Panel builders and site electricians need a three-pole fuse switch disconnector for one low-voltage feeder. It bolts upright to a cabinet's mounting plate, holds three NH size 1 fuse links and lets one person switch the feeder off by hand under load, see that it is off, and change fuses without tools. Voltage must be testable at both ends of each fuse without switching off. The closed switch must take a seal wire of 2 mm.

**What it meets**
- Links to IEC 60269-2, size 1: blades 6 x 20 mm, 135 mm overall; body up to 75 long, 52 wide and 53 mm deep. The gripping lugs are 62 mm apart inside and 68 mm outside, with heads 20 mm wide on 6 mm necks, 40 to 50 mm above the blade's lower edge. Fixed contacts stand at least 80 mm apart. Three links weigh 1.23 kg.
- Plate: four M6 holes on 114 x 25 mm.
- Cables: 35 to 150 mm², up to 16 mm across the bare strands, tightened with 15 N m.
- Test probes: 5 mm thick, 60 mm long.

| Target | Value |
|---|---|
| Yearly volume | 30,000 |
| Space when closed | 210 wide, 340 high, 125 mm deep at most |
| Mass without fuses | 3.2 kg at most |
| Rating | 690 V AC, 50 Hz, 250 A, 8 kV impulse |
| Fault | 80 kA; fuses let through 25 kA peak |
| Loss without fuses | 50 W at most |
| Hand force, dry contacts | 400 N at most |
| Gap between open contacts | 25 mm at least, visible |
| Thumb force to free a fuse | 20 N at most |
| Front protection | IP2X, closed and open |
| Operations (IEC 60947-3) | 200 on load, 1,400 off load |
| Air; storage | -5 to 35 °C; -25 to 70 °C |
| Plastics | V-0 |
| Factory cost without fuses | €40 at most |

The maker is a switchgear firm with press, moulding, machining and assembly shops and a test laboratory. It buys castings, forgings, turned parts, profiles, springs, sintered parts, plating and fasteners.

# The design

Heights and widths are measured from the fuses' middle, depths from the mounting plate.

## What the hand, the fault and the cable ask

Three loads govern: the hand pulling six blades out of dry contacts, 25 kA peak through each closed contact, and a 15 N m tool on each terminal. Heat sets the copper section.

## Where the break goes

**1. The fuses are the moving contacts.** They hang in a lid and leave their jaws as it opens. A separate switch in series needs two more 18 mm jaws and a 25 mm gap per pole. Above the fuses, that makes 308 + 61 = 369 mm of height, over 340. Beside them, even one 44 mm column makes 226 mm, over 210. Behind them, another 45 mm jaw makes 155.5 mm, over 125.

**2. The lid turns on pivots near the bottom.** I reckon 150 N on each jaw arm and friction of 0.45 dry, so a jaw holds its blade with 2 x 150 x 0.45 = 135 N. A straight pull on six jaws takes 810 N. With the pivot 103 mm below the middle and the handle bar 143 mm above it, the hand needs 3 x 135 x (154.5 + 54) / 246 = 343 N. Greased, at 0.27, it needs about 205 N; the lid's service load is 250 N. That doesn't cover dry jaws, so the lid and pivots have yet to be worked out for 400 N. So has the closing push, in which the blades also spread the jaws.

**3. The lid opens 72 degrees.** The lower blades move least. At 60 degrees their ends stand about 24 mm from the jaws, which is too little; at 72 degrees they stand 31 mm away.

**4. The poles stand 57 mm apart.** A 52 mm link and a 2 mm partition leave 1.5 mm on each side of the link at the base's rim, and about 1 mm at the link's back. The housing comes to 182 mm.

## Getting a 75 mm link past its own contacts

**5. The upper jaws stand 2.5 mm further out.** The lower jaws start 40 mm from the middle. In the swing, a link's upper inner corner reaches 40.1 mm, so a screen at the lower one's distance would be hit. The upper jaws start at 42.5 mm, behind a 1.5 mm screen. The lower screen is bevelled, because the link's other end sweeps over it.

## Contacts that keep their grip when warm

**6. Jaws and track are one copper stamping.** The track is 3 x 26 mm: 250 / 78 = 3.2 A/mm². It widens to 31 mm at its screw holes, where the section stays above 75 mm². Six tracks lose about 5 W, so most of the loss arises where surfaces meet; hence 5 µm of silver.

**7. Steel gives the force.** Warm copper relaxes, so a 1.6 x 16 mm spring embraces each pair of jaws. At 25 kA each arm carries half; the contact's own repulsion is roughly 10⁻⁷ x 12,500² x 3 = 47 N, well under 150 N. The current's loop also pushes the links outward, and only jaw friction holds a loaded lid, 81 N a jaw when greased. That push has to be worked out; if it's greater, the lid needs a latch.

**8. One contact serves both ends.** Its tongue lies 24 mm deep in the upper terminals and 21.5 mm in the lower. The cost aim decides this: one press tool makes all 180,000 a year, with no joint between jaw and terminal.

## Cables from 35 to 150 mm²

**9. Box terminals have aluminium frames.** An M10 screw drives a pad through 17 mm, in a window 27 mm wide. Steel frames of this size would add about 120 g each, 0.72 kg in all, and bring the mass to 3.5 kg. They would also close a magnetic ring round each phase.

The screws are 22 mm long, because the lower blades swing out over them and they are joined to the jaws. Backed right out, a 29 mm screw would come within about 19 mm of the open blades; this one leaves 25.6 mm. A 35 mm² cable of seven wires can flatten to 2.5 mm. The pad then travels 14.5 mm, and 22 - 14.5 = 7.5 mm of thread still holds. At 15 N m the screw presses with roughly 15 / (0.16 x 0.01) = 9,400 N; four full turns in the aluminium bear about 6 x 21 x 150 = 18,900 N.

## Arc and fingers

**10. Three steel plates a pole cool the arc.** The upper blades leave first, so the plates sit over the upper jaws only. They count as live, so each set lies in a chute that is closed toward the operator. A visor leads the gas under the terminal cover.

**11. Shrouds cover the jaws.** The blades enter through slots about 7 mm wide. The jaws lie less than 2 mm behind the screens, which the links' swing keeps from standing further in.

## Changing and testing fuses

**12. A slider locks all three links.** Its noses overlap the upper lugs' heads by about 2 mm and move 3.5 mm to free them. A folded spring, moulded on, returns it; I estimate 3 to 11 N. PA6 creeps under preload, so the return must be tested after warm storage; a steel spring is the way out.

**13. A clear window slides 8 mm.** Its 6.5 mm probe holes then line up with those behind. Shut, they miss them by 1.5 mm. The blades lie 50.5 mm behind the front.

## Plastics

**14. The housing is PA6-GF30 V0.** A thermoset would stand more heat, but its snaps would break. The window is polycarbonate, and the slider is unfilled PA6 so that its spring can bend.

## Making

- Mouldings: base, lid, two covers, two shrouds, window and slider. At 30,000 a year, moulds with slides pay for themselves, and snaps replace screws. Walls are mostly 2 to 3.5 mm, with 0.5 degree of draft.
- Contacts: progressive die, tumbled, silver-plated; bend radius at least one thickness.
- Jaw springs: sheared and wrapped from hard strip, zinc flake coated; bend radius four thicknesses.
- Arc plates and pressure pads: blanked and zinc-plated; the pads are hardened.
- Frames: sawn from a hollow extrusion, drilled, tapped and tinned.
- Terminal screws: cold headed, rolled, socket end hardened, tip left soft.
- Bought: twelve 4.2 x 13 mm thread-forming screws. The links are sold separately.

## Assembly

1. Put the pad in the frame, run the screw in and peen its tip.
2. Slide a spring onto each pair of jaws and a terminal onto each tongue.
3. Lay six sets in the base and drive two screws into each.
4. Press nine arc plates into the upper shroud; snap in both shrouds.
5. Slide on the terminal covers.
6. Lay the slider in the lid and snap the window over it.
7. Hook the lid on at full opening and close it. The user hangs in the links.

## Check against the brief

| Target | Verdict |
|---|---|
| Volume | Met: every process suits 30,000 a year |
| Space | Met: 182 x 308 x 110.5 mm, with the covers' tabs, within 210 x 340 x 125 |
| Mass | Met: 2.74 kg reckoned, 3.2 allowed |
| 690 V, 250 A, 8 kV | To be tested |
| 80 kA with fuses | To be tested |
| Loss | To be tested; 42 W expected |
| Hand force | To be tested; 343 N worked out dry for opening, closing not yet |
| Open gap | Met from blade to lower jaw: 31 mm. Not shown to the terminal screws: 25.6 mm when backed right out, 0.6 mm to spare before play and tolerances; if these take more, the screws must be shorter |
| Thumb force | To be tested; 11 N estimated |
| IP2X | Closed: to be tested. Open: missed |
| Operations | To be tested |
| Temperatures | To be tested |
| V-0 | Specified; the grades' data must show it at the thinnest walls |
| Links | Contacts met: 82.5 mm apart, 80 asked. Swing not shown: a 75 mm link passes the upper screen by about 0.6 mm, from which play has to be reckoned off; if nothing is left, the upper screen and jaws must move outward |
| Plate | Met: four 6.6 mm holes on 114 x 25 mm |
| Cables | Size met: 17 x 27 mm opening. Torque to be tested |
| Probes, seal wire | Met: 6.5 mm and 3.5 mm holes |
| Cost | Not costed, which must be done against €40 before release; one contact for both ends, snaps and the moulded-on spring serve it |

Trade-offs, and what must change before release; the model still has the jaws too far in:
- With the lid open, a round fingertip is kept off, but the chisel tip of the jointed test finger could touch a jaw. Trained people must change the fuses. The jaws must move outward until the finger stops short of them; how far has to be worked out, as it costs height and open gap.
- No spring drives the lid, so breaking the arc depends on a brisk hand. The on-load tests must include a slow, hesitant one; if the arc then lasts, the lid needs a spring drive.
- The lid's guide pins reach only about 1.5 mm into the side walls. They need testing with dry jaws, and more reach if they slip.
- One press of the slider frees all three links.

design.py (build123d, millimetres) builds the pieces and their assembly, and ends with product, the parts list, where each made piece names the folder of its shop programs. Part 1 of 2:

FILE: design.py
"""Three-pole NH1 fuse switch disconnector, 250 A, 690 V, for a mounting plate.

The mouldings are drawn lying on the plate: X across, Y along the poles from the fuses' middle, Z out of the plate.
A pair of numbers is a span, from and to.
"""
from functools import cache
from math import asin, copysign, cos, degrees, radians, sin, tan

from build123d import *

HALF, FRONT, FACET_X, FACET_DROP = 91, 110.5, 63, 8
WALL, THIN, ROUND, DRAFT, SHUT_OFF = 2.5, 2, 1, 0.5, 3
PLAY, SEAM, SNUG, BARB, LEAD_IN = 0.3, 0.2, 0.1, 0.6, (1, 3)
LEAN = tan(radians(DRAFT))
PITCH = 57
POLES, BETWEEN = (-PITCH, 0, PITCH), (-PITCH / 2, PITCH / 2)

# NH1 fuse link, IEC 60269-2, sold separately
BLADE_T, BLADE_Z, BLADE_END = 6, (40, 60), 67.5
FUSE_W, FUSE_Z, FUSE_R = 46, (28, 76), 4
LUG_Y, LUG_Z, LUG_W, NECK_W = (31, 34), (80, 90), 20, 6

# Contact and spring: the jaws of an NH1 base, IEC 60269-2, at least 80 apart inside and level with the blade's top
TRACK_T, TRACK_R, TRACK_Z, TRACK_W = 3, 3, 14.5, 26
JAW_Y, FOOT_Y, FOOT_W, CORNER_R = (40, 58), (59.5, 83.5), 31, 1.2
SWING = 2.5  # the upper contacts and their screen stand so much further out, as the longest link swings past them
SCREW_YS, SCREW_D, SCREW_L, SCREW_HOLE, SCREW_HEAD = (62.5, 78), 4.2, 13, 4.8, (8, 3.5)
LYRE_X, LYRE_KNEE, LYRE_TOP, FLARE, FLARE_L, FLARE_R = 18, 11.5, 38.5, 20, 7, 15
SPRING_T, SPRING_R, SPRING_W, SPRING_X, SPRING_KNEE, SPRING_TOP = 1.6, 6.4, 16, 21.2, 14, 35
SPRING_PRELOAD = 8.5  # degrees that each leg is bent further than it sits

# Box terminal for 35 to 150 mm2
TERMINAL_Y, FRAME_L, FRAME_W, FRAME_H, FRAME_R = 102, 24, 27, 24, 0.5
FRAME_SIDE, FRAME_FOOT, FRAME_HEAD, FRAME_CHAMFER = 5.5, 7.5, 15, 10
PAD_W, PAD_T, PAD_HOLE, PAD_SINK = 26, 4, 5.3, 8.3
THREAD_D, THREAD_PITCH, THREAD_L, TIP_D, PEEN_D, SOCKET_AF, SOCKET_DEPTH = 10, 1.5, 22, 5, 7.6, 5, 7  # 25 clear of the open blades

# Arc plates, and their chutes in the upper shroud
ARC_T, ARC_W, ARC_Y, ARC_ZS = 1.5, (31, 31.9), (41 + SWING, 87), (63, 66.5, 70)
ARC_NOTCH_W, ARC_NOTCH_END, ARC_TIPS_W, ARC_SHOULDER = 11, 72, 26, 51.5
CHUTE_W, CHUTE_Z, DUCT_W, DUCT_END, ARC_GROOVE = 35.5, 61.3, 28, 40.5 + SWING, (31.8, 2.2)
COLLAR_W, COLLAR_Y, COLLAR_TOP, VISOR_END = 14, (48, 75), 82, 93

# Base
BASE_END, RIM, SHELF_Y, SHELF_Z, SIDE_T = 117, 72, 91, 69, 3.5
VENT, VENT_Z, VENT_PITCH, VENTS = (46, 4.5), 44, 8, 5
PIVOT_Y, PIVOT_Z, GUIDE_R, GUIDE_W, GUIDE_ARC = -103, 52, 33.2, 7.5, (-51, -4)
SIGHT_ANGLE, SIGHT_D, DETENT_Y, DETENT_Z, DETENT_D = 15, 8, 58, 61, 6
VEE_Y, VEE_Z = 23, 52
EAR_Y, EAR_TOP, EAR_SLANT, SPRING_SEAT_X = 24, 84, 5, 10
FLOOR, CHANNEL_Y, BOLT_Y, BOLT_D = (6.5, 9), 22, 12.5, 6.6  # four M6 bolts to the plate
BOSS_D, BOSS_FOOT, PILOT_D, PILOT_DEPTH = 9, 1, 3.5, 11.5
POCKET_TOP, CABLE_W, GROOVE_DEPTH, EXIT_Y, WING_Y = 40, 28, 2, -8, (86.9, 89.6)
PEG_D, PEG_X, STOP_R, OPEN = 7, 82.2, 25, 72  # pivots and stops of the lid

# Terminal covers
UPPER_END, LOWER_END, STEP_L, STEP_Z, COVER_CHAMFER = 164, 134, 6, 63, 2
TABS, TAB_Z, TAB_H = ((26, 12), (78.5, 3)), 24, 5
LABEL, LABEL_AT, LABEL_DEPTH = (41, 17), (-66, 116), 1
BREAKOUT_RS, BREAKOUT_Z, SLIT, LOUVRE, LOUVRE_Z = (8, 14), 27, 1.6, (14, 3), 51  # pattern of the end walls
TOE_Y, CATCH_Y, CATCH_W, PRY_W, PRY_L = 109, (96, 100), 4, 7, 1.5

# Contact shrouds, apart from their seal eyes
SHROUD_X, SHROUD_Y, SHROUD_TOP, APRON_Z, APRON_NOTCH = 81.7, (37.8, 86), 74.3, 56, 5.5
BLADE_SLOT_W, UPPER_SLOT_END, LOWER_SLOT_END, FUNNEL = 6.8, 72, 79.5, 1.4
SCREEN_T, SCREEN_BEVEL, GRILLE, GRILLE_X, GRILLE_Y = 1.5, 4.5, (2, 24), 14, 62
HOOK_Y, HOOK_L, HOOK_ROOT, HOOK_SLIT = (54, 66), 3, 32, 4.5
EYE_X, EYE_Y, EYE_Z, EYE_D, EYE_HOLE = 68.5, 77.5, 100.5, 7.5, 3.5

# Lid
LID_Y, BAND_Y, BROW_Y, BULKHEAD_Y = (-90, 150), -65, 71, 87
CHEEK = ((SHELF_Y, RIM), (124, 94), (LID_Y[1], 97))
GRIP_W, GRIP_Y, GRIP_R = 117, (90, 136), 10
THROAT_W, THROAT_Y, THROAT_R, THROAT_Z = 105, (100, 135.5), 7, (104, 93)
POCKET_Y, TRAY_Y, TRAY_Z = (73.3, 86), 42, 97
BAY_X, BAY_Y, WELL_Y, RIB_END, SPRING_RIB_Y = 84.7, (-38, 28), (30.8, 45), 49.7, (44, 46)
LEDGE_X, LEDGE_Y, NAIL_W, NAIL_L = 78, -17, 38, 3
SIDE_POCKET_YS, SIDE_POCKET_Z = ((-88, -67), (-63, -54.5)), (75, 99)  # the narrow one cores out the hinge arm's root
FLANGE_W, FLANGE_Y, FLANGE_Z = 8.5, (-9, 28.5), (103, 105)
RIB_BLOCKS = ((3, (-27, -20), 78), (5.5, (45.5, 49.5), TRAY_Z))  # reach from the rib's middle, Y, foot
FLUTE, FLUTE_Y, FLUTE_PITCH, FLUTES, FLUTE_DEPTH = (1.5, 14), -47, 3, 41, 0.3
DECK_Z, KEYHOLE_Y, SEAT_Y, SEAT_WALL, NECK_FLARE = (78, 79.8), (37.5, 44.5), (-36.5, -28), 3.5, (2, 3)
PUSH_T, PUSH_END, EAR_GROOVE, EAR_GROOVE_Y, HEEL = 3, -19, 4.5, (25, 43), 0.8
ARM_X, ARM_T, HORN_R, SPOKE_W, SPOKE_ANGLE, PRONG, PIN_X = 82, 4, (29, 51), 13, -60, 3, 89
MOUTH_W, MOUTH_ANGLE, FORK_SLIT, LATCH_T, LATCH_W, PIP_ANGLE = 8.5, 70, (13, 1.2), 1.8, 14, 50

# Window
SLIDE, PROBE_YS, PROBE_D, PROBE_SINK = 8, (64, -41.5), 6.5, 9
SKIRT_Z, SLOT_Z, RAIL_SLOT, CLICK_SLOT = 73.6, (76.6, 79.4), (0, 25), (-28, -4)  # the guides are open slots
RAIL_BARB, CLICK_Y, CLICK = 0.8, -10, (3, 1)

# Release slider
SLIDER_X, SLIDER_Y, NOTCH_L, STROKE = (-65.5, 69), (42.5, 70.7), 11, 3.5
LEAF = ((-67, 43.5), (-70.5, 43.5), (-73.5, 66), (-78, 66), (-79, 43.5))
LEAF_T, LEAF_R, LEAF_TOP = 1.9, 2, 102.5
LEAF_FOOT, LEAF_PRELOAD, LEAF_WELL, RELIEF = 80.5, 1.2, ((-84.5, -68), (42, 69)), 0.8
THUMB_XS, THUMB_RIB, DIMPLE = (72, 75), (1.4, 7), 0.6
NOSE_X, NOSE_Y, NOSE_RAMP, NOSE_ROOT, CEILING = (-11.6, -7.8), (34.3, 44.6), (3, 5), ((-11, -2.5), (41.5, 44)), 105

CUT = Mode.SUBTRACT
INSIDE = HALF - SIDE_T
SUNK = THIN + PLAY
JAW_MID = sum(JAW_Y) / 2
LUG_TRAVEL = WELL_Y[1] - SEAM - LUG_Y[1]
NEST_W, NEST_L = FRAME_W + 2 * FRAME_SIDE + 4 * PLAY, FRAME_L + 4 * PLAY
OPENING = FRAME_H - TRACK_T - PAD_T
GRIP_X, PRESS_X = (BLADE_T + TRACK_T) / 2, BLADE_T / 2 + TRACK_T + SPRING_T / 2


def about(width, middle=0):
    return middle - width / 2, middle + width / 2


def wider(span, by):
    return span[0] - by, span[1] + by


def both_sides(half):
    return [(-x, z) for x, z in reversed(half)] + half


def swung(radius, angle):
    """Y and Z of a point on a circle round the lid's pivot."""
    return PIVOT_Y + radius * cos(radians(angle)), PIVOT_Z + radius * sin(radians(angle))


# Middle lines of the bent strips, corner by corner, and their inside radii
LYRE = both_sides([(LYRE_X, TRACK_T / 2), (LYRE_X, LYRE_KNEE), (GRIP_X, LYRE_KNEE + LYRE_X - GRIP_X), (GRIP_X, LYRE_TOP),
                   (GRIP_X + FLARE_L * sin(radians(FLARE)), LYRE_TOP + FLARE_L * cos(radians(FLARE)))])
OMEGA = both_sides([(SPRING_X, -SPRING_T / 2), (SPRING_X, SPRING_KNEE), (PRESS_X, SPRING_KNEE + SPRING_X - PRESS_X),
                    (PRESS_X, SPRING_TOP)])
LYRE_RS, OMEGA_RS = [FLARE_R, *6 * [TRACK_R], FLARE_R], 6 * [SPRING_R]
STOP_ANGLE = SPOKE_ANGLE + OPEN + degrees(asin((SPOKE_W + PEG_D) / 2 / STOP_R))
PEGS = [(PIVOT_Y, PIVOT_Z), swung(STOP_R, STOP_ANGLE)]
NEST_WALLS = about(NEST_W + 2 * WALL), (WING_Y[0], BASE_END - 1)
BOSSES = [(x, at) for x in POLES for y in SCREW_YS for at in (y + SWING, -y)]
NOTCHES = (about(NOTCH_L, BETWEEN[0] + STROKE + (THIN - NOTCH_L) / 2), about(NOTCH_L, BETWEEN[1] + (NOTCH_L - THIN) / 2))
ARM_PLANE = Plane((ARM_X + RIM * LEAN, 0, 0), x_dir=(0, 1, 0), z_dir=(1, 0, LEAN))


def patch(us, vs, at=(0,), mode=Mode.ADD):
    """A rectangle over two spans, repeated at each offset."""
    with Locations([(u + sum(us) / 2, sum(vs) / 2) for u in at]):
        Rectangle(abs(us[1] - us[0]), abs(vs[1] - vs[0]), mode=mode)


def drafted(outline, depth, mode=Mode.ADD, angle=DRAFT, radius=0):
    """Extrudes a sketch with sides that lean in; a radius rounds all edges but the sketch's own."""
    plane, solids = outline.workplanes[0], []
    for face in outline.sketch.faces():
        solid = Solid.extrude(face, plane.z_dir * depth)
        solid = solid.draft([f for f in solid.faces() if abs(f.normal_at().dot(plane.z_dir)) < 0.5], plane, copysign(angle, depth))
        edges = [e for e in solid.edges() if abs(plane.to_local_coords(e.center()).Z) > 0.1]
        solids.append(solid.fillet(radius, edges) if radius else solid)
    add(solids, mode=mode)


def pad(xs, ys, zs, at=(0,), mode=Mode.ADD, **form):
    """A rectangle at the first Z, extruded with draft to the second."""
    with BuildSketch(Plane.XY.offset(zs[0])) as plan:
        patch(xs, ys, at)
    drafted(plan, zs[1] - zs[0], mode, **form)


def pad_along(xs, ys, zs, at=(0,), **form):
    """A rectangle at the first Y, extruded with draft to the second."""
    with BuildSketch(Plane.XZ.offset(-ys[0])) as section:
        patch(xs, zs, at)
    drafted(section, ys[0] - ys[1], **form)


def across(corners, xs, mode=Mode.ADD):
    """A polygon in Y and Z, extruded over a span of X."""
    with BuildSketch(Plane.YZ.offset(xs[0])) as side:
        Polygon(*corners, align=None)
    return extrude(side.sketch, xs[1] - xs[0], dir=(1, 0, 0), mode=mode)


def along(corners, ys, mode=Mode.ADD):
    """A polygon in X and Z, extruded over a span of Y."""
    with BuildSketch(Plane.XZ.offset(-ys[0])) as section:
        Polygon(*corners, align=None)
    return extrude(section.sketch, ys[1] - ys[0], dir=(0, 1, 0), mode=mode)


def faceted(depth, xs, ys, foot=RIM, radius=0):
    """A drafted block whose top lies so deep under the lid's three front facets; a radius rounds its eaves."""
    top = FRONT - depth
    with BuildPart() as block:
        pad(xs, ys, (foot, FRONT + 1))
        eave = 2 * HALF - FACET_X
        along(both_sides([(FACET_X, top), (eave, top - 2 * FACET_DROP), (eave, 0)]), wider(ys, 1), Mode.INTERSECT)
        if radius:
            tops = block.edges().filter_by(Axis.Y).filter_by_position(Axis.Z, foot + 1, FRONT).sort_by(Axis.X)
            fillet([tops[0], tops[-1]], radius)
    return block.part


def bent(corners, thickness, radii, width):
    """A strip bent along a middle line in X and Z."""
    with BuildLine(Plane.XZ) as line:
        FilletPolyline(*corners, radius=[radius + thickness / 2 for radius in radii])
    path = line.wire()
    with BuildSketch(Plane(path @ 0, x_dir=(0, 1, 0), z_dir=path % 0)) as section:
        Rectangle(width, thickness)
    sweep(section.sketch, path)


def sharp_edges(piece, zs=(0, FRONT), inside=True):
    """The sharp inside or outside edges that a piece has so far, within a span of Z."""
    sides = {}
    for face in piece.faces():
        for edge in face.edges().filter_by_position(Axis.Z, *zs):
            sides.setdefault(edge, []).append(face.normal_at(edge @ 0.5))
    way = -1 if inside else 1
    return [edge for edge, normals in sides.items() if way * normals[0].cross(normals[-1]).dot(edge % 0.5) > 0.5]


def round_room(room, zs):
    """Rounds the edges of a hollow, which are the inside corners of its moulding."""
    fillet(sharp_edges(room, zs, inside=False), ROUND)


def symmetric(*planes):
    """Keeps what lies on the positive side of each plane, and mirrors it."""
    for plane in planes:
        split(bisect_by=plane)
        mirror(about=plane)


@cache
def base_room():
    """The three bays of the base, less the wings and the terminal pockets' walls, and the lead-ins for the lid's latches."""
    with BuildPart() as room:
        for xs in (about(PITCH - THIN), ((PITCH + THIN) / 2, INSIDE)):
            pad(xs, about(2 * (BASE_END - WALL)), (RIM, FLOOR[1]))
            pad(xs, about(2 * CHANNEL_Y), (RIM, SIDE_T))
        pad(about(2 * PITCH), WING_Y, (FLOOR[1], RIM - 1), mode=CUT)
        pad(*NEST_WALLS, (FLOOR[1], POCKET_TOP), POLES, CUT)
        round_room(room, (0, RIM - 0.5))
        along([(INSIDE + LEAD_IN[0], RIM), (INSIDE - LEAD_IN[0], RIM), (INSIDE - LEAD_IN[0], RIM - 2 * LEAD_IN[1])],
              about(LATCH_W + 2 * WALL, DETENT_Y))
        symmetric(Plane.YZ)
    return room.part


def guide_grooves():
    """The grooves by which the lid's guide pins leave the side walls."""
    y, z = swung(GUIDE_R, GUIDE_ARC[1])
    knee_y, knee_z = swung(GUIDE_R - SIGHT_D / 2, STOP_ANGLE)
    exit_z = swung(GUIDE_R, GUIDE_ARC[0] + OPEN)[1] - GUIDE_W / 2
    with BuildPart() as grooves:
        pad((INSIDE - 1, INSIDE + GROOVE_DEPTH), (-SHELF_Y, 0), (RIM, z))
        across([(y + SIGHT_D / 2, z - 1), (y - SIGHT_D / 2, z - 1), (knee_y, knee_z), (knee_y - SIGHT_D / 2, RIM), (EXIT_Y, RIM),
                (y + SIGHT_D / 2 + 1, exit_z)], (0, HALF), Mode.INTERSECT)
        symmetric(Plane.YZ)
    return grooves.part


@cache
def base_underside():
    """The hollows under the raised floor, the notches for the covers' toes, and the windows behind the pegs."""
    with BuildPart() as hollow:
        pad(about(2 * INSIDE), (CHANNEL_Y + THIN, BASE_END - WALL), (0, FLOOR[0]))
        pad(*NEST_WALLS, (FLOOR[0], FLOOR[0] - WALL), POLES, CUT)
        round_room(hollow, (1, FLOOR[1]))
        pad(about(THIN + 4 * PLAY), (TOE_Y, BASE_END + 1), (0, FLOOR[0]), BETWEEN, angle=SHUT_OFF)
        for y, z in PEGS:
            spread = z * tan(radians(SHUT_OFF))
            with BuildPart():
                pad(wider((PEG_X, INSIDE), spread), about(PEG_D + 2 * spread, -y), (0, z), angle=SHUT_OFF)
                pad((0, INSIDE + z * LEAN), (0, BASE_END), (0, z), mode=Mode.INTERSECT)
        symmetric(Plane.YZ, Plane.ZX)
    return hollow.part


def make_base():
    with BuildPart() as base:
        across(both_sides([(SHELF_Y - SEAM, RIM), (SHELF_Y, SHELF_Z),
                           (BASE_END - SHELF_Z * LEAN, SHELF_Z - (BASE_END - SHELF_Y) * LEAN), (BASE_END, 0)]), (-HALF, HALF))
        add(base_room(), mode=CUT)
        add(base_underside(), mode=CUT)
        # Lead-ins on the wings behind the arc plates, terminal pockets, cable ways and bolt hole
        edge = WING_Y[0] + (RIM - FLOOR[1]) * LEAN
        for x in POLES:
            across([(edge + LEAD_IN[0], RIM - 1), (edge - LEAD_IN[0], RIM - 1), (edge - LEAD_IN[0], RIM - 1 - 2 * LEAD_IN[1])],
                   about(NEST_W, x), CUT)
        pad(about(NEST_W + 2 * PLAY), about(NEST_L + 2 * PLAY, TERMINAL_Y), (RIM, FLOOR[0]), POLES, CUT, radius=ROUND)
        pad(about(CABLE_W), (WING_Y[0] - 1, BASE_END + 1), (RIM, TRACK_Z - 1), POLES, CUT)
        with Locations((PITCH, BOLT_Y, SIDE_T)):
            Hole(BOLT_D / 2, SIDE_T)
        # Slot for the shroud's hook, barb for the cover, notch in the partition, and its ear between the fuses' end plates
        pad((SHROUD_X - THIN - 1, SHROUD_X + SNUG), wider(HOOK_Y, PLAY), FLOOR[::-1], mode=CUT)
        across([(CATCH_Y[0], SHELF_Z - SEAM), (CATCH_Y[0], SHELF_Z + BARB), (CATCH_Y[0] + 1, SHELF_Z + BARB), (CATCH_Y[1], SHELF_Z - SEAM)],
               about(THIN, BETWEEN[1]))
        across(both_sides([(1, VEE_Z), (VEE_Y, RIM)]), (0, PITCH), CUT)
        pad(about(THIN), (EAR_Y, SHROUD_Y[0] + SWING), (RIM, EAR_TOP), BETWEEN)
        across(both_sides([(EAR_Y, RIM), (EAR_Y + EAR_SLANT, EAR_TOP)]), (0, PITCH), CUT)
        # Vents, curved guide slot and round holes in the side
        with BuildSketch(Plane.YZ.offset(HALF)) as openings:
            with BuildLine(mode=Mode.PRIVATE):
                guide = CenterArc((PIVOT_Y, PIVOT_Z), GUIDE_R, GUIDE_ARC[0], GUIDE_ARC[1] - GUIDE_ARC[0])
            SlotArc(guide, GUIDE_W)
            with Locations(swung(GUIDE_R, SIGHT_ANGLE)):
                Circle(SIGHT_D / 2)
            mirror(about=Plane.YZ, mode=Mode.REPLACE)
            with Locations((DETENT_Y, DETENT_Z)):
                Circle(DETENT_D / 2)
            with Locations((0, VENT_Z)), GridLocations(0, VENT_PITCH, 1, VENTS):
                RectangleRounded(*VENT, 1)
        drafted(openings, -SIDE_T - 1, CUT, 1)
        # Pivot and stop peg; the lid hangs on those of the lower end
        with BuildSketch(Plane.YZ.offset(PEG_X)) as pegs:
            with Locations([(-y, z) for y, z in PEGS]):
                Circle(PEG_D / 2)
        extrude(pegs.sketch, HALF - 1 - PEG_X)
        for y, z in PEGS:
            along([(PEG_X + SEAM, z), (PEG_X + 2 * SEAM, z + PEG_D / 2), (PEG_X - 1, z + PEG_D / 2), (PEG_X - 1, z - PEG_D / 2),
                   (PEG_X + 2 * SEAM, z - PEG_D / 2)], about(PEG_D + 1, -y), CUT)
        symmetric(Plane.YZ, Plane.ZX)
        add(guide_grooves(), mode=CUT)
        # Spring seats
        for y in (JAW_MID + SWING, -JAW_MID):
            for side in (-1, 1):
                pad(about(WALL, side * SPRING_SEAT_X), about(JAW_Y[1] - JAW_Y[0] + 4 * SEAM, y), (FLOOR[1], TRACK_Z), POLES)
            pad(about(TRACK_W), about(SPRING_W + 2 * PLAY, y), (TRACK_Z, TRACK_Z - SPRING_T - SEAM), POLES, CUT)
        # Blind bosses for the track screws
        with BuildSketch(Plane.XY.offset(FLOOR[0])) as bosses:
            with Locations(BOSSES):
                Circle(BOSS_D / 2)
        for z in (BOSS_FOOT, TRACK_Z):
            drafted(bosses, z - FLOOR[0])
        with Locations([(x, y, TRACK_Z) for x, y in BOSSES]):
            Hole(PILOT_D / 2, PILOT_DEPTH)
    return base.part


def cover_room(end):
    """The inside of a terminal cover, and a notch before each catch, where a screwdriver wedges it off."""
    root = end - WALL
    taper = (root - BASE_END) * LEAN
    with BuildPart() as room:
        pad_along(about(2 * (HALF - WALL)), (SHELF_Y, root - STEP_L), (-THIN, SHELF_Z))
        pad_along(about(2 * (HALF - WALL)), (SHELF_Y, root), (-THIN, STEP_Z - THIN))
        # Phase barriers
        pad_along(about(THIN + 2 * taper), (root, BASE_END + SEAM), (1, STEP_Z - 1), BETWEEN, mode=CUT)
        fillet([edge for edge in sharp_edges(room, (THIN, FRONT), inside=False) if edge.center().Y > BASE_END], ROUND)
        # The side walls follow the base's leaning end, and the barriers' toes reach under its floor
        seam = BASE_END + SEAM - SHELF_Z * LEAN
        across([(SHELF_Y, 0), (SHELF_Y, SHELF_Z), (seam, SHELF_Z - (seam - SHELF_Y) * LEAN), (BASE_END + SEAM, 0)], about(2 * (HALF + WALL)))
        pad_along(about(THIN + 2 * taper), (root, TOE_Y), (1, FLOOR[0] - SNUG + taper), BETWEEN, mode=CUT)
        for x in BETWEEN:
            across([(SHELF_Y, SHELF_Z - 0.5), (SHELF_Y + 2 * PRY_L, SHELF_Z - 0.5), (SHELF_Y + PRY_L, SHELF_Z + PRY_L),
                    (SHELF_Y + PRY_L, RIM), (SHELF_Y, RIM + 1)], about(PRY_W, x))
    return room.part


def terminal_cover(end):
    with BuildPart() as cover:
        for top, reach in ((SHELF_Z + WALL, end - STEP_L), (STEP_Z + PLAY, end)):
            with BuildSketch(Plane.XZ.offset(-SHELF_Y)) as section:
                patch((-HALF, HALF), (0, top))
                chamfer(section.vertices().group_by(Axis.Y)[-1], COVER_CHAMFER)
            drafted(section, SHELF_Y - reach)
        fillet(sharp_edges(cover), ROUND)
        add(cover_room(end), mode=CUT)
        # Recesses for the barbs on the base's partitions, and the tabs on the end wall
        pad(about(CATCH_W), wider(CATCH_Y, SNUG), (SHELF_Z - 1, SHELF_Z + BARB + SNUG), BETWEEN, CUT)
        for x, width in TABS:
            pad_along(about(width), (end, end + TAB_H), about(THIN, TAB_Z), (-x, x))
        # Cable break-outs in two sizes, and vents
        with BuildSketch(mode=Mode.PRIVATE) as openings:
            for radius in BREAKOUT_RS:
                with BuildLine(mode=Mode.PRIVATE):
                    bridge = degrees(SLIT / radius)
                    arch = CenterArc((0, BREAKOUT_Z), radius, bridge, 90 - 2 * bridge)
                SlotArc(arch, SLIT)
                with Locations((radius, (BREAKOUT_Z + SLIT) / 2)):
                    SlotOverall(BREAKOUT_Z - 2 * SLIT, SLIT, rotation=90)
            mirror(about=Plane.YZ)
            with Locations((0, LOUVRE_Z)), GridLocations(LOUVRE[0] + WALL, 2 * LOUVRE[1], 3, 2):
                SlotOverall(*LOUVRE)
        with BuildSketch(Plane.XZ.offset(-end)) as ways:
            with Locations([(x, 0) for x in POLES]):
                add(openings.sketch)
        extrude(ways.sketch, WALL, dir=(0, -1, 0), mode=CUT)
    return cover.part


def make_upper_cover():
    return terminal_cover(UPPER_END)


def make_lower_cover():
    with BuildPart() as cover:
        add(terminal_cover(LOWER_END))
        with BuildSketch(Plane.XY.offset(SHELF_Z + WALL - SEAM - LABEL_DEPTH)) as label:
            with Locations(LABEL_AT):
                RectangleRounded(*LABEL, 0.5)
        extrude(label.sketch, WALL, mode=CUT)
    return cover.part


def shroud_body(bevel, wall=0):
    """The shroud's outside or, with a wall, its inside. Its thin screen stands between the jaws and an NH1 link, 75 long at most."""
    screen = SHROUD_Y[0] + (0 if bevel else SWING) + min(wall, SCREEN_T)
    with BuildPart() as body:
        pad(about(2 * (SHROUD_X - wall)), (screen, SHROUD_Y[1] - wall), (FLOOR[0] - SEAM, SHROUD_TOP - wall))
        if bevel:
            across([(screen, BLADE_Z[1] - 1), (screen + bevel, SHROUD_TOP), (screen, SHROUD_TOP)], (-HALF, HALF), CUT)
        elif wall:  # the upper shroud has the arc chutes under its roof
            pad(about(CHUTE_W), SHROUD_Y, (SHROUD_TOP - wall, CHUTE_Z), POLES, CUT)
        fillet(sharp_edges(body, (FLOOR[1], FRONT), inside=False), ROUND)
    return body.part


def blade_slots(end, top):
    """Too narrow for a fingertip; their funnels lead the blades in."""
    floor = BLADE_Z[0] - 2
    width = BLADE_SLOT_W + 2 * (top - floor) * LEAN
    with BuildPart() as slots:
        pad(about(width), (LUG_Y[1], end), (top, floor), POLES)
        pad(about(width + 2 * FUNNEL), wider((LUG_Y[1], end), FUNNEL), (top, top - THIN), POLES, angle=45)
    return slots.part


def shroud_openings():
    """The open side toward the terminals, the notches in its apron, and the slits beside the hooks; all lean for the mould's shut-offs."""
    catch = FLOOR[0] - SEAM
    with BuildPart() as openings:
        pad(about(2 * (SHROUD_X - 2 * THIN)), (JAW_MID, SHELF_Y), (catch, APRON_Z), angle=SHUT_OFF)
        pad(about(APRON_NOTCH), about(THIN + 2 * WALL, SHROUD_Y[1] - THIN), (APRON_Z, SHROUD_TOP - THIN), BETWEEN, angle=SHUT_OFF)
        for ys in ((HOOK_Y[0] - HOOK_SLIT, HOOK_Y[0]), (HOOK_Y[1], HOOK_Y[1] + HOOK_SLIT)):
            pad(about(2 * HOOK_SLIT), ys, (catch, HOOK_ROOT), (-SHROUD_X, SHROUD_X), angle=SHUT_OFF)
    return openings.part


def contact_shroud(bevel):
    catch = FLOOR[0] - SEAM
    with BuildPart() as shroud:
        add(shroud_body(bevel))
        add(shroud_body(bevel, THIN), mode=CUT)
        add(shroud_openings(), mode=CUT)
        # Notches in the screen for the partitions
        pad(about(2 * THIN + 2 * PLAY), (SHROUD_Y[0] - 1, JAW_MID), (catch, SHROUD_TOP - THIN), BETWEEN, CUT)
        # The rim stands on the floor; a slit arm on each side hooks through it
        for ys in ((0, HOOK_Y[0] - 1), (HOOK_Y[1] + 1, SHELF_Y)):
            pad((-HALF, HALF), ys, (catch, FLOOR[1]), mode=CUT)
        along([(SHROUD_X - THIN, catch), (SHROUD_X - THIN + SEAM, catch - HOOK_L), (SHROUD_X - BARB, catch - HOOK_L),
               (SHROUD_X + BARB, catch - 0.5), (SHROUD_X + BARB, catch)], HOOK_Y)
        symmetric(Plane.YZ)
    return shroud.part


def make_lower_shroud():
    """Its screen is bevelled, as the fuses swing out over it. No arc is drawn here, so its roof has cooling slots."""
    with BuildPart() as shroud:
        add(contact_shroud(SCREEN_BEVEL))
        add(blade_slots(LOWER_SLOT_END, SHROUD_TOP), mode=CUT)
        with BuildSketch(Plane.XY.offset(SHROUD_TOP)):
            with Locations([(x + side * GRILLE_X, GRILLE_Y) for x in POLES for side in (-1, 1)]), GridLocations(2 * GRILLE[0], 0, 4, 1):
                Rectangle(*GRILLE)
        extrude(amount=-THIN, mode=CUT)
    return shroud.part


def make_upper_shroud():
    ceiling = SHROUD_TOP - THIN
    with BuildPart() as shroud:
        add(contact_shroud(0))
        # Each arc chute is shut toward the operator: a duct with blind grooves for the plates, and a collar round the blade
        pad_along(about(DUCT_W), (SHROUD_Y[1], DUCT_END), (CHUTE_Z - 1, ceiling), POLES, mode=CUT)
        for z in ARC_ZS:
            pad_along(about(ARC_GROOVE[0]), (SHROUD_Y[1], ARC_SHOULDER - 0.5), about(ARC_GROOVE[1], z + ARC_T / 2), POLES, mode=CUT)
        pad(about(COLLAR_W), COLLAR_Y, (SHROUD_TOP, COLLAR_TOP), POLES)
        fillet(sharp_edges(shroud, about(1, SHROUD_TOP)), ROUND)
        add(blade_slots(UPPER_SLOT_END, COLLAR_TOP), mode=CUT)
        # The visor covers the ducts' mouths and leads the gas under the terminal cover
        pad_along(about(2 * (SHROUD_X - THIN)), (SHROUD_Y[1] - THIN, VISOR_END), (ceiling, SHROUD_TOP))
        pad(about(PRY_W), (SHELF_Y - WALL, VISOR_END + 1), (SHROUD_TOP, ceiling), BETWEEN, CUT)
        # Seal eye
        with BuildPart():
            with BuildSketch(Plane.YZ.offset(EYE_X)):
                Polygon(*[(EYE_Y + y, z) for y, z in both_sides([(EYE_D / 2 + PLAY, SHROUD_TOP - 1), (EYE_D / 2, EYE_Z)])], align=None)
                with Locations((EYE_Y, EYE_Z)):
                    Circle(EYE_D / 2)
                    Circle(EYE_HOLE / 2, mode=CUT)
            extrude(amount=WALL, both=True)
            pad(about(WALL + PLAY, EYE_X), (0, SHELF_Y), (SHROUD_TOP - 1, FRONT), mode=Mode.INTERSECT)
        symmetric(Plane.YZ)
    return shroud.part


def grip(wall=0):
    """The handle's bevelled opening or, with a wall, the collar round it."""
    with BuildPart() as funnel:
        for width, ys, radius, z in ((GRIP_W, GRIP_Y, GRIP_R, FRONT - wall / 2), (THROAT_W, THROAT_Y, THROAT_R, THROAT_Z[0] - wall / 2),
                                     (THROAT_W - 2 * SEAM, wider(THROAT_Y, -SEAM), THROAT_R, THROAT_Z[1])):
            with BuildSketch(Plane.XY.offset(z)) as outline:
                patch(about(width + 2 * wall), wider(ys, wall))
                fillet(outline.vertices().group_by(Axis.Y)[0], radius + wall)
                fillet(outline.vertices().group_by(Axis.Y)[-1], 1.5 + wall)
        loft(ruled=True)
    return funnel.part


def handle_room():
    """The hollow round the grip's collar, which is rounded at its root and at the knee behind its bevel."""
    xs, ys = about(2 * (HALF - WALL)), (BULKHEAD_Y + WALL, LID_Y[1] - WALL)
    with BuildPart() as knee:
        add(grip(WALL))
        split(bisect_by=Plane.XZ.offset(WALL - THROAT_Y[1]))
        fillet(sharp_edges(knee), WALL)
    with BuildPart() as around:
        pad(wider(xs, WALL), wider(ys, 2 * WALL), (RIM, FRONT - WALL))
        add([grip(WALL), knee.part], mode=CUT)
        round_room(around, (THROAT_Z[0], FRONT))
    with BuildPart() as room:
        add(faceted(WALL, xs, ys))
        round_room(room, (RIM + 1, FRONT))
        add(around.part, mode=Mode.INTERSECT)
    return room.part


def tray(xs, start):
    """A part of the slider's tray, rounded where its floor meets the brow."""
    with BuildPart() as room:
        pad(xs, (start, BROW_Y), (FRONT - SUNK, TRAY_Z))
        fillet(room.edges().group_by(Axis.Z)[0].sort_by(Axis.Y)[-1], ROUND)
    return room.part


def spring_well():
    """The outside of the well in which the slider's spring stands."""
    with BuildPart() as well:
        pad(wider(LEAF_WELL[0], WALL), wider(LEAF_WELL[1], THIN), (TRAY_Z, DECK_Z[0]))
        pad((-LEDGE_X - 1, 0), wider(WELL_Y, 1), (TRAY_Z, DECK_Z[0]), mode=CUT)
    return well.part


@cache
def lid_room(rounded=True):
    """What is hollow behind the lid's skin, apart from the handle."""
    inner, horn = about(2 * (HALF - 2 * SUNK)), PIVOT_Y + HORN_R[1] + SEAM
    with BuildPart() as room:
        pad(inner, (WELL_Y[1] + THIN, BULKHEAD_Y), (RIM, TRAY_Z - WALL))
        pad(about(2 * (HALF - WALL)), (BROW_Y + WALL, BULKHEAD_Y), (RIM, TRAY_Z - WALL))
        pad(about(2 * (FACET_X - WALL)), (BROW_Y + WALL, BULKHEAD_Y), (RIM, FRONT - WALL))
        pad(inner, (horn, BROW_Y), (RIM, DECK_Z[0]))
        add(faceted(2 * SUNK, inner, (horn, BAY_Y[0] - THIN)))
        add(faceted(2 * SUNK, about(2 * ARM_X), (LID_Y[0] + WALL, BAY_Y[0] - THIN)))
        add(faceted(WALL, about(2 * ARM_X), (LID_Y[0] + WALL, BAND_Y - NAIL_L - THIN)))
        for xs in ((inner[0], -LEDGE_X - THIN), (LEDGE_X + THIN, inner[1])):
            pad(xs, (BAY_Y[1] + THIN, BROW_Y), (RIM, TRAY_Z - WALL))
            for ys in ((horn, LEDGE_Y - THIN), (BAY_Y[1] + THIN, TRAY_Y - THIN)):
                add(faceted(2 * SUNK, xs, ys))
        # Phase barriers over both shrouds
        for end, reach in ((1, BULKHEAD_Y + 1), (-1, LID_Y[0] + 1.5)):
            pad(about(THIN), (end * (EAR_GROOVE_Y[1] - 4), reach), (FRONT, SHROUD_TOP + 0.5), BETWEEN, CUT)
        if rounded:
            round_room(room, (RIM + 1, FRONT))
        across([*CHEEK, (2 * LID_Y[1], CHEEK[-1][1]), (2 * LID_Y[1], RIM)], about(4 * HALF))
        # The heel's land lies flat on the lower cover when the lid is open
        across([(LID_Y[0] + HEEL, RIM), (LID_Y[0], RIM + HEEL * tan(radians(OPEN))), (-BASE_END, RIM)], about(4 * HALF))
        # Slots for the necks of the fuses' lugs, open up to the ribs that push on their heads
        for ys in (wider(WELL_Y, 0.7), wider(SEAT_Y, 0.7)):
            pad(about(NECK_W + 1), ys, (DECK_Z[0], LUG_Z[1] + SEAM), POLES, angle=SHUT_OFF)
        pad(about(NECK_W + 1), (SEAT_Y[1] - 1, PUSH_END + 1), (DECK_Z[0], LUG_Z[1] + SEAM), POLES, angle=SHUT_OFF)
        # Room under the ribs' flanges, and for the upper shroud's visor
        pad(about(FLANGE_W + 3), (FLANGE_Y[0] - 1.5, FLANGE_Y[1] + 1), (DECK_Z[0], FLANGE_Z[0]), BETWEEN, angle=SHUT_OFF)
        pad(about(2 * SHROUD_X), (BULKHEAD_Y - THIN, SHELF_Y), (RIM, SHROUD_TOP + 0.5))
        # Grooves that lap the ears of the base's partitions
        for end in (1, -1):
            pad(about(EAR_GROOVE), [end * y for y in EAR_GROOVE_Y], (RIM, EAR_TOP + 1), BETWEEN)
        add(spring_well(), mode=CUT)
    return room.part


def hinge_arm():
    """A curved horn with two guide pins, and a spoke whose fork has one sprung prong and clicks onto the pivot."""
    with BuildPart() as arm:
        with BuildSketch(ARM_PLANE) as outline:
            with Locations((PIVOT_Y, PIVOT_Z)):
                Circle(HORN_R[1])
                Circle(HORN_R[0], mode=CUT)
            with Locations(Location((PIVOT_Y, PIVOT_Z), SPOKE_ANGLE)):
                patch((-HORN_R[1], HORN_R[1] + 1), (-SPOKE_W / 2, HORN_R[1] + 1), mode=Mode.INTERSECT)
                patch((-PRONG, GUIDE_R), about(SPOKE_W))
                Circle((PEG_D + PLAY) / 2, mode=CUT)
                with Locations((FORK_SLIT[0] / 2 + 1, -PEG_D / 2)):
                    SlotCenterToCenter(*FORK_SLIT, mode=CUT)
                with Locations((-PRONG, 0)):
                    Trapezoid(MOUTH_W, PRONG, MOUTH_ANGLE, rotation=-90, mode=CUT)
            patch((-BASE_END, 0), (FLOOR[1] + THIN, RIM + THIN), mode=Mode.INTERSECT)
            fillet(outline.vertices().sort_by_distance(swung(HORN_R[0], SPOKE_ANGLE))[0], PRONG)
        drafted(outline, ARM_T, angle=1.5)
        with BuildSketch(Plane.YZ.offset(ARM_X + ARM_T - 1)) as pins:
            with Locations(swung(GUIDE_R, GUIDE_ARC[0]), swung(GUIDE_R, SIGHT_ANGLE)):
                Circle(GUIDE_W / 2 - SEAM)
        drafted(pins, PIN_X - ARM_X - ARM_T + 1)
    return arm.part


def make_lid():
    side, face = HALF - SUNK, FRONT - SUNK
    bays = (about(PITCH - THIN), ((PITCH + THIN) / 2, LEDGE_X))
    with BuildPart() as lid:
        for ys in ((LID_Y[0], BAND_Y), (BROW_Y, LID_Y[1])):
            add(faceted(0, (-HALF, HALF), ys, radius=ROUND))
        add(faceted(SUNK, (-side, side), (BAND_Y - 1, BROW_Y + 1), radius=ROUND))
        add(grip(), mode=CUT)
        pad((FACET_X - 0.5, HALF + THIN), POCKET_Y, (FRONT, TRAY_Z), mode=CUT, radius=ROUND)
        pad(about(EYE_D, EYE_X), wider(POCKET_Y, -SEAM), (TRAY_Z + ROUND, TRAY_Z - WALL), mode=CUT)
        pad(about(NAIL_W), about(2 * NAIL_L, BAND_Y), (FRONT, face), mode=CUT)
        # Three bays to see the fuses by, wells for their upper lugs, and the slider's tray
        for xs in bays:
            pad(xs, BAY_Y, (face, RIM), mode=CUT, radius=ROUND)
            pad(xs, WELL_Y, (face, DECK_Z[1]), mode=CUT, radius=ROUND)
            pad(xs, (TRAY_Y, RIB_END + 1), (face, TRAY_Z), mode=CUT)
        pad((PITCH, BAY_X), (LEDGE_Y, BAY_Y[1]), (face, RIM), mode=CUT, radius=ROUND)
        add([tray((PITCH, BAY_X), TRAY_Y), tray((-BAY_X, BAY_X), RIB_END)], mode=CUT)
        # Lug seats for NH1 fuse links, IEC 60269-2, flat up to the wall under the heads
        pad(about(LUG_W + THIN), WELL_Y, (face, DECK_Z[1]), POLES, CUT)
        pad(about(LUG_W + 1), KEYHOLE_Y, DECK_Z[::-1], POLES, CUT)
        pad(about(2 * LEDGE_X + THIN), (BAY_Y[0] - 1, SEAT_Y[1]), DECK_Z)
        pad(about(LUG_W + 1 + 2 * SEAT_WALL), (BAY_Y[0] - 1, SEAT_Y[1]), (DECK_Z[0], LUG_Z[1]), POLES)
        pad(about(LUG_W + 1), (SEAT_Y[0], 0), (LUG_Z[1], DECK_Z[1]), POLES, CUT)
        with BuildSketch(Plane.XY.offset(DECK_Z[0])):
            with Locations([(x, y) for x in POLES for y in (KEYHOLE_Y[0], SEAT_Y[1])]):
                Polygon(*both_sides([(NECK_W / 2, -NECK_FLARE[1]), (NECK_W / 2 + NECK_FLARE[0] + 1, 1)]), align=None)
        extrude(amount=DECK_Z[1] - DECK_Z[0], mode=CUT)
        # Ribs that stop the lugs' heads where they enter, guide them home, and push on them in closing
        for ys, top in ((wider(WELL_Y, 1), TRAY_Z - 0.5), ((BAY_Y[0] - 1, PUSH_END), LEAF_TOP)):
            pad(about(PUSH_T), ys, (LUG_Z[1], top), POLES)
        # Channels over the base's ears; flanges and blocks on the ribs between the bays; fluted band under the window
        for ys in ((BAY_Y[1] + 1, WELL_Y[1] + 1), (BAY_Y[0] - 1, THIN - EAR_GROOVE_Y[0])):
            pad(about(EAR_GROOVE + 2 * THIN), ys, (DECK_Z[0], EAR_TOP + 1 + THIN), BETWEEN)
        pad(about(FLANGE_W), FLANGE_Y, FLANGE_Z, BETWEEN)
        for reach, ys, foot in RIB_BLOCKS:
            pad((BETWEEN[1], BETWEEN[1] + reach), ys, (foot, FLANGE_Z[1]))
        with BuildSketch(Plane.XY.offset(face)):
            with Locations((0, FLUTE_Y)), GridLocations(FLUTE_PITCH, 0, FLUTES, 1):
                Rectangle(*FLUTE)
        extrude(amount=-FLUTE_DEPTH, mode=CUT)
        add([lid_room(), handle_room()], mode=CUT)
        with Locations([(x, y - SLIDE, FRONT) for x in POLES for y in PROBE_YS]):
            Hole(PROBE_D / 2, FRONT - LUG_Z[1])
        # Hinge arm, and the pockets in the side over its root
        add(hinge_arm())
        with BuildSketch(Plane.YZ.offset(HALF)) as pocket:
            for ys in SIDE_POCKET_YS:
                patch(ys, SIDE_POCKET_Z)
        drafted(pocket, ARM_X + ARM_T - HALF, CUT, 1, ROUND)
        # Barbed rail for the window, and a stud for its detent
        low, crest = SLOT_Z[0] + SEAM, HALF - THIN + RAIL_BARB
        along([(side - 1, low), (crest, low), (crest, low + RAIL_BARB), (side - 1, SLOT_Z[1] + 1)],
              wider((RAIL_SLOT[0], RAIL_SLOT[1] - SLIDE), -SNUG))
        pad((side - 1, HALF), about(SLIDE - CLICK[0] + PLAY, CLICK_Y - SLIDE / 2), (RIM, SKIRT_Z - SEAM))
        # Tongue that closes the notch in the base's partition
        with BuildPart():
            lap = EAR_Y + EAR_SLANT - 1
            across(both_sides([(1, VEE_Z + 1), (VEE_Y, RIM + 1), (lap, EAR_TOP + 1), (lap + THIN, EAR_TOP + 1), (lap + THIN, FLANGE_Z[0])]),
                   (0, PITCH))
            pad(about(THIN), about(2 * WELL_Y[1]), (FLANGE_Z[0], VEE_Z), BETWEEN, Mode.INTERSECT)
        # Sprung tongue with a lead-in, whose pip holds the empty lid shut
        back, tip = INSIDE - PLAY, DETENT_Z - DETENT_D / 2 - LEAD_IN[1] - 0.5
        pad((back - LATCH_T, back + SNUG), about(LATCH_W, DETENT_Y), (RIM + 3, tip))
        along([(back - LEAD_IN[0], tip), (back + LEAD_IN[0] / 6, tip), (back + LEAD_IN[0] / 6, tip + LEAD_IN[1] + 0.5)],
              about(LATCH_W, DETENT_Y), CUT)
        pad((back - LATCH_T - PLAY, back), about(LATCH_W + 1, DETENT_Y), (TRAY_Z - 1, RIM + 2))
        with BuildSketch(Plane.YZ.offset(back - SNUG)) as pip:
            with Locations((DETENT_Y, DETENT_Z)):
                Circle(DETENT_D / 2)
        drafted(pip, PLAY + BARB, angle=PIP_ANGLE)
        symmetric(Plane.YZ)
        # The release button comes out at the right; its spring is preloaded against a round-nosed rib at the left
        add(tray((FACET_X, HALF + 1), TRAY_Y), mode=CUT)
        add(spring_well())
        pad(*LEAF_WELL, (TRAY_Z, DECK_Z[1]), mode=CUT, radius=ROUND)
        pad((-BAY_X - 1, LEAF[-1][0] - LEAF_T / 2 + LEAF_PRELOAD + SEAM), SPRING_RIB_Y, (DECK_Z[1], LEAF_TOP - THIN), radius=ROUND - PLAY)
    return lid.part


def window_room():
    return faceted(THIN, about(2 * (HALF - THIN)), about(4 * BROW_Y), SKIRT_Z, ROUND)


def make_window():
    with BuildPart() as window:
        add(faceted(0, (-HALF, HALF), (BAND_Y + SLIDE, BROW_Y), SKIRT_Z, ROUND))
        add(window_room(), mode=CUT)
        for xs in ((-HALF, THIN - HALF), (HALF - THIN, HALF)):
            across([(CLICK_Y + y, SKIRT_Z - z) for y, z in both_sides([(0.5, CLICK[1]), (CLICK[0] / 2, 0)])], xs)
        with Locations([(x, PROBE_YS[0], FRONT) for x in POLES]):
            CounterSinkHole(PROBE_D / 2, PROBE_SINK / 2, counter_sink_angle=90)
        with Locations([(x, PROBE_YS[1], FRONT) for x in POLES]):
            Hole(PROBE_D / 2)
        # Slot for the lid's rail, and a sprung finger with the detent
        with BuildSketch(Plane.YZ):
            patch(RAIL_SLOT, SLOT_Z)
            patch(CLICK_SLOT, SLOT_Z)
            patch((CLICK_Y + CLICK[0], CLICK_SLOT[1]), (RIM, SLOT_Z[1]))
        extrude(amount=HALF, both=True, mode=CUT)
        pad((SLIDER_X[1] - STROKE - 0.5, HALF + 1), (TRAY_Y, BROW_Y + 1), (FRONT, RIM), mode=CUT)
    return window.part


def slider_body():
    with BuildPart() as body:
        add(faceted(SUNK, (SLIDER_X[0], SLIDER_X[1] + 1), SLIDER_Y, TRAY_Z))
        add(Pos(STROKE, 0) * faceted(SUNK, (-HALF, HALF), (0, SHELF_Y)), mode=Mode.INTERSECT)
        add(faceted(0, (SLIDER_X[1], HALF), SLIDER_Y, TRAY_Z, ROUND))
        for x in THUMB_XS:
            add(faceted(-BARB, about(THUMB_RIB[0], x), about(THUMB_RIB[1], sum(SLIDER_Y) / 2), TRAY_Z))
        # Notches round the lid's ribs: the left one ends the stroke, the right one the return
        for xs in NOTCHES:
            pad(wider(xs, SEAM), (TRAY_Y - 1, RIB_END + 0.5), (FRONT - SUNK, TRAY_Z), mode=CUT)
    return body.part


def make_release_slider():
    with BuildPart() as slider:
        add(slider_body())
        inner = (SLIDER_X[0] + THIN + 1, SLIDER_X[1] + THIN + 1)
        pad(inner, (RIB_END + WALL, SLIDER_Y[1] - THIN), (TRAY_Z, CEILING), mode=CUT)
        for xs in ((inner[0], NOTCHES[0][0] - THIN), (NOTCHES[0][1] + THIN, NOTCHES[1][0] - THIN), (NOTCHES[1][1] + THIN, inner[1])):
            pad(xs, wider(SLIDER_Y, -THIN), (TRAY_Z, CEILING), mode=CUT)
        add(faceted(THIN, (SLIDER_X[1] + THIN, HALF - THIN), wider(SLIDER_Y, -THIN), TRAY_Z), mode=CUT)
        # The rim's chamfer clears the round corner of the tray
        across([(SLIDER_Y[1] - RELIEF, TRAY_Z), (SLIDER_Y[1], TRAY_Z), (SLIDER_Y[1], TRAY_Z + RELIEF)], (-HALF, HALF), CUT)
        # Probe holes, each under a shallow seat that the shut window's hole shows
        with Locations([(x, PROBE_YS[0] - SLIDE, FRONT) for x in POLES]):
            Hole(PROBE_D / 2)
        with Locations([(x, PROBE_YS[0], FRONT - SUNK) for x in POLES]):
            Hole(PROBE_D / 2, DIMPLE)
        # Noses that close the lug slots, backed by the wells' far walls; a lug's head cams them aside by the ramp
        tip = LUG_Z[0] + PLAY
        pad(*NOSE_ROOT, (TRAY_Z, CEILING), POLES)
        pad(NOSE_X, (NOSE_Y[0], NOSE_ROOT[1][1]), (TRAY_Z, CEILING), POLES)
        pad(NOSE_X, NOSE_Y, (TRAY_Z, tip), POLES)
        for x in POLES:
            edge = x + NOSE_X[1]
            along([(edge - NOSE_RAMP[0], tip), (edge, tip), (edge, tip + NOSE_RAMP[1])], wider(NOSE_Y, 1), CUT)
        # Folded return spring: about 3 N at rest, 11 N at the end of the stroke
        with BuildSketch(Plane.XY.offset(TRAY_Z)) as fold:
            with BuildLine(mode=Mode.PRIVATE) as leaf:
                FilletPolyline(*LEAF, radius=LEAF_R)
            SlotArc(leaf.wire(), LEAF_T)
        for z in (LEAF_FOOT, LEAF_TOP):
            drafted(fold, z - TRAY_Z)
    return slider.part


def track_outline():
    """Half of the flat track, from the jaws to the tongue's end; Y counts from the jaws' middle."""
    end, slant = TERMINAL_Y + FRAME_L / 2 - SWING, (FOOT_W - TRACK_W) / 2
    half = [(TRACK_W, JAW_Y[1]), (TRACK_W, FOOT_Y[0]), *[(FOOT_W, y) for y in wider(FOOT_Y, -slant)], (TRACK_W, FOOT_Y[1]), (TRACK_W, end)]
    return [(width / 2, y - JAW_MID) for width, y in half]


def make_contact():
    with BuildPart() as contact:
        bent(LYRE, TRACK_T, LYRE_RS, JAW_Y[1] - JAW_Y[0])
        with BuildSketch() as track:
            Polygon(*both_sides(track_outline()), align=None)
            fillet(track.vertices().filter_by(lambda v: v.Y > FOOT_Y[0] - JAW_MID - 1), CORNER_R)
            with Locations([(0, y - JAW_MID) for y in SCREW_YS]):
                Circle(SCREW_HOLE / 2, mode=CUT)
        extrude(amount=TRACK_T)
    return contact.part


def make_jaw_spring():
    """Presses each jaw on the blade with about 150 N; without a blade it closes the jaws to 4.3."""
    with BuildPart() as spring:
        bent(OMEGA, SPRING_T, OMEGA_RS, SPRING_W)
    return spring.part


def arc_outline():
    """The U-shaped arc plate reaches over the jaws, wedges in its grooves, and is shut in by the base's wings; Y counts from its back."""
    tip, shoulder, root = (y - ARC_Y[1] for y in (ARC_Y[0], ARC_SHOULDER, ARC_NOTCH_END))
    return both_sides([(1.5, root + 3), (ARC_NOTCH_W / 2, root - 1), (ARC_NOTCH_W / 2, tip), (ARC_TIPS_W / 2, tip),
                       (ARC_TIPS_W / 2, shoulder), (ARC_W[0] / 2, shoulder), (ARC_W[1] / 2, 0)])


def make_arc_plate():
    with BuildPart() as plate:
        with BuildSketch() as outline:
            Polygon(*arc_outline(), align=None)
            fillet(outline.vertices(), ARC_T / 2)
        extrude(amount=ARC_T)
    return plate.part


def frame_section():
    """The tongue and the pad fill the window's width, so that no strand gets past them."""
    with BuildSketch() as section:
        patch(about(FRAME_W + 2 * FRAME_SIDE), (-FRAME_FOOT, FRAME_H + FRAME_HEAD))
        chamfer(section.vertices().group_by(Axis.Y)[-1], FRAME_CHAMFER)
        fillet(section.vertices(), ROUND)
        with Locations((0, FRAME_H / 2)):
            RectangleRounded(FRAME_W, FRAME_H, FRAME_R, mode=CUT)
    return section.sketch


def make_terminal_frame():
    """A slice of an aluminium profile, which makes no magnetic ring round the phase."""
    section = Plane.XZ * frame_section()
    with BuildPart() as frame:
        extrude(section, FRAME_L / 2, both=True)
        with Locations((0, 0, FRAME_H + FRAME_HEAD)):
            Hole(THREAD_D / 2, FRAME_HEAD)
    return frame.part


def make_pressure_pad():
    with BuildPart() as plate:
        with BuildSketch():
            RectangleRounded(PAD_W, FRAME_L, PAD_T / 2)
        extrude(amount=-PAD_T)
        with Locations(Location((0, 0, -PAD_T), (180, 0, 0))):
            CounterSinkHole(PAD_HOLE / 2, PAD_SINK / 2, counter_sink_angle=90)
    return plate.part


def screw_blank(tip):
    """The terminal screw before its tip is peened."""
    with BuildPart() as screw:
        with BuildSketch():
            Circle(THREAD_D / 2)
        extrude(amount=THREAD_L)
        with BuildSketch():
            Circle(TIP_D / 2)
        extrude(amount=-tip)
        with BuildSketch(Plane.XY.offset(THREAD_L)):
            RegularPolygon(SOCKET_AF / 2, 6, major_radius=False)
        extrude(amount=-SOCKET_DEPTH, mode=CUT)
    return screw.part


def make_terminal_screw():
    tip = PAD_T - SEAM
    with BuildPart() as screw:
        add(screw_blank(tip))
        with BuildSketch(Plane.XY.offset(-tip)):
            Circle(PEEN_D / 2)
        extrude(amount=(PEEN_D - TIP_D) / 2, taper=45)
    return screw.part


def make_track_screw():
    with BuildPart() as screw:
        with BuildSketch(Plane.XZ):
            radius, height = SCREW_HEAD[0] / 2, SCREW_HEAD[1]
            Polygon((0, -SCREW_L), (0.4, -SCREW_L), (SCREW_D / 2, 0.8 * SCREW_D - SCREW_L), (SCREW_D / 2, 0), (radius, 0),
                    (radius, 2), (radius - 1.4, height), (0, height), align=None)
        revolve()
    return screw.part

def make_fuse_body():
    with BuildPart() as body:
        with BuildSketch(Plane.XZ):
            with Locations((0, sum(FUSE_Z) / 2)):
                RectangleRounded(FUSE_W, FUSE_Z[1] - FUSE_Z[0], FUSE_R)
        extrude(amount=LUG_Y[0], both=True)
    return body.part


def make_fuse_blade():
    with BuildPart() as blade:
        with BuildSketch(Plane.XZ.offset(-LUG_Y[1])):
            with Locations((0, sum(FUSE_Z) / 2)):
                RectangleRounded(FUSE_W - 2, FUSE_Z[1] - FUSE_Z[0] - 2, FUSE_R)
            patch(about(NECK_W), (BLADE_Z[1], LUG_Z[0]))
            patch(about(LUG_W), LUG_Z)
        extrude(amount=LUG_Y[1] - LUG_Y[0])
        with BuildSketch(Plane.XZ.offset(-BLADE_END)) as section:
            patch(about(BLADE_T), BLADE_Z)
            chamfer(section.vertices(), 1)
        extrude(amount=BLADE_END - LUG_Y[1])
    return blade.part


if __name__ == "__main__":
    upright = Location((0, 0, LOWER_END + TAB_H), (90, 0, 0))
    turned = upright * Rot(Z=180)
    ways = [end * Pos(x, 0) for end in (upright, turned) for x in POLES]
    tracks = [way * Pos(0, SWING) for way in ways[:3]] + ways[3:]
    contact, jaw_spring, arc_plate, track_screw = make_contact(), make_jaw_spring(), make_arc_plate(), make_track_screw()
    frame, pressure_pad, terminal_screw = make_terminal_frame(), make_pressure_pad(), make_terminal_screw()
    fuse_body, fuse_blade = make_fuse_body(), make_fuse_blade()
    raised = Pos(0, TERMINAL_Y, TRACK_Z + FRAME_H)
    assembly = Compound(children=[
        upright * make_base(),  # Base-1
        upright * make_upper_cover(),  # Upper cover-1
        turned * make_lower_cover(),  # Lower cover-1
        upright * make_upper_shroud(),  # Upper shroud-1
        turned * make_lower_shroud(),  # Lower shroud-1
        upright * make_lid(),  # Lid-1
        upright * make_window(),  # Window-1
        upright * make_release_slider(),  # Release slider-1
        *[way * Pos(0, JAW_MID, TRACK_Z) * contact for way in tracks],  # Contact
        *[way * Pos(0, JAW_MID, TRACK_Z) * jaw_spring for way in tracks],  # Jaw spring
        *[way * Pos(0, y, TRACK_Z + TRACK_T) * track_screw for way in tracks for y in SCREW_YS],  # Track screw
        *[way * Pos(0, TERMINAL_Y, TRACK_Z) * frame for way in ways],  # Terminal frame
        *[way * raised * pressure_pad for way in ways],  # Pressure pad
        *[way * raised * terminal_screw for way in ways],  # Terminal screw
        *[upright * Pos(x, ARC_Y[1], z) * arc_plate for x in POLES for z in ARC_ZS],  # Arc plate
        *[way * fuse_body for way in ways[:3]],  # Fuse body
        *[way * fuse_blade for way in ways],  # Fuse blade
    ])

    def spot(x, y, z):
        return list((upright * Pos(x, y, z)).position)

    def copies(name, count):
        return [f"{name}-{k + 1}" for k in range(count)]

    def made(name, material, finish, **more):
        return {name: {"folder": name.lower().replace(" ", "_"), "material": material, "finish": finish, **more}}

    OUT, BACK, UP, DOWN, RIGHT = [0, -1, 0], [0, 1, 0], [0, 0, 1], [0, 0, -1], [1, 0, 0]
    BLACK, FUSE = "#303032 plastic", "NH1 fuse link gG 250 A 690 V"
    terminals = [(k + 1, end * POLES[k % 3], end) for k, end in enumerate((1, 1, 1, -1, -1, -1))]
    fuses = {f"fuse {k}": [f"Fuse body-{k}", f"Fuse blade-{k}", f"Fuse blade-{7 - k}"] for k in (1, 2, 3)}
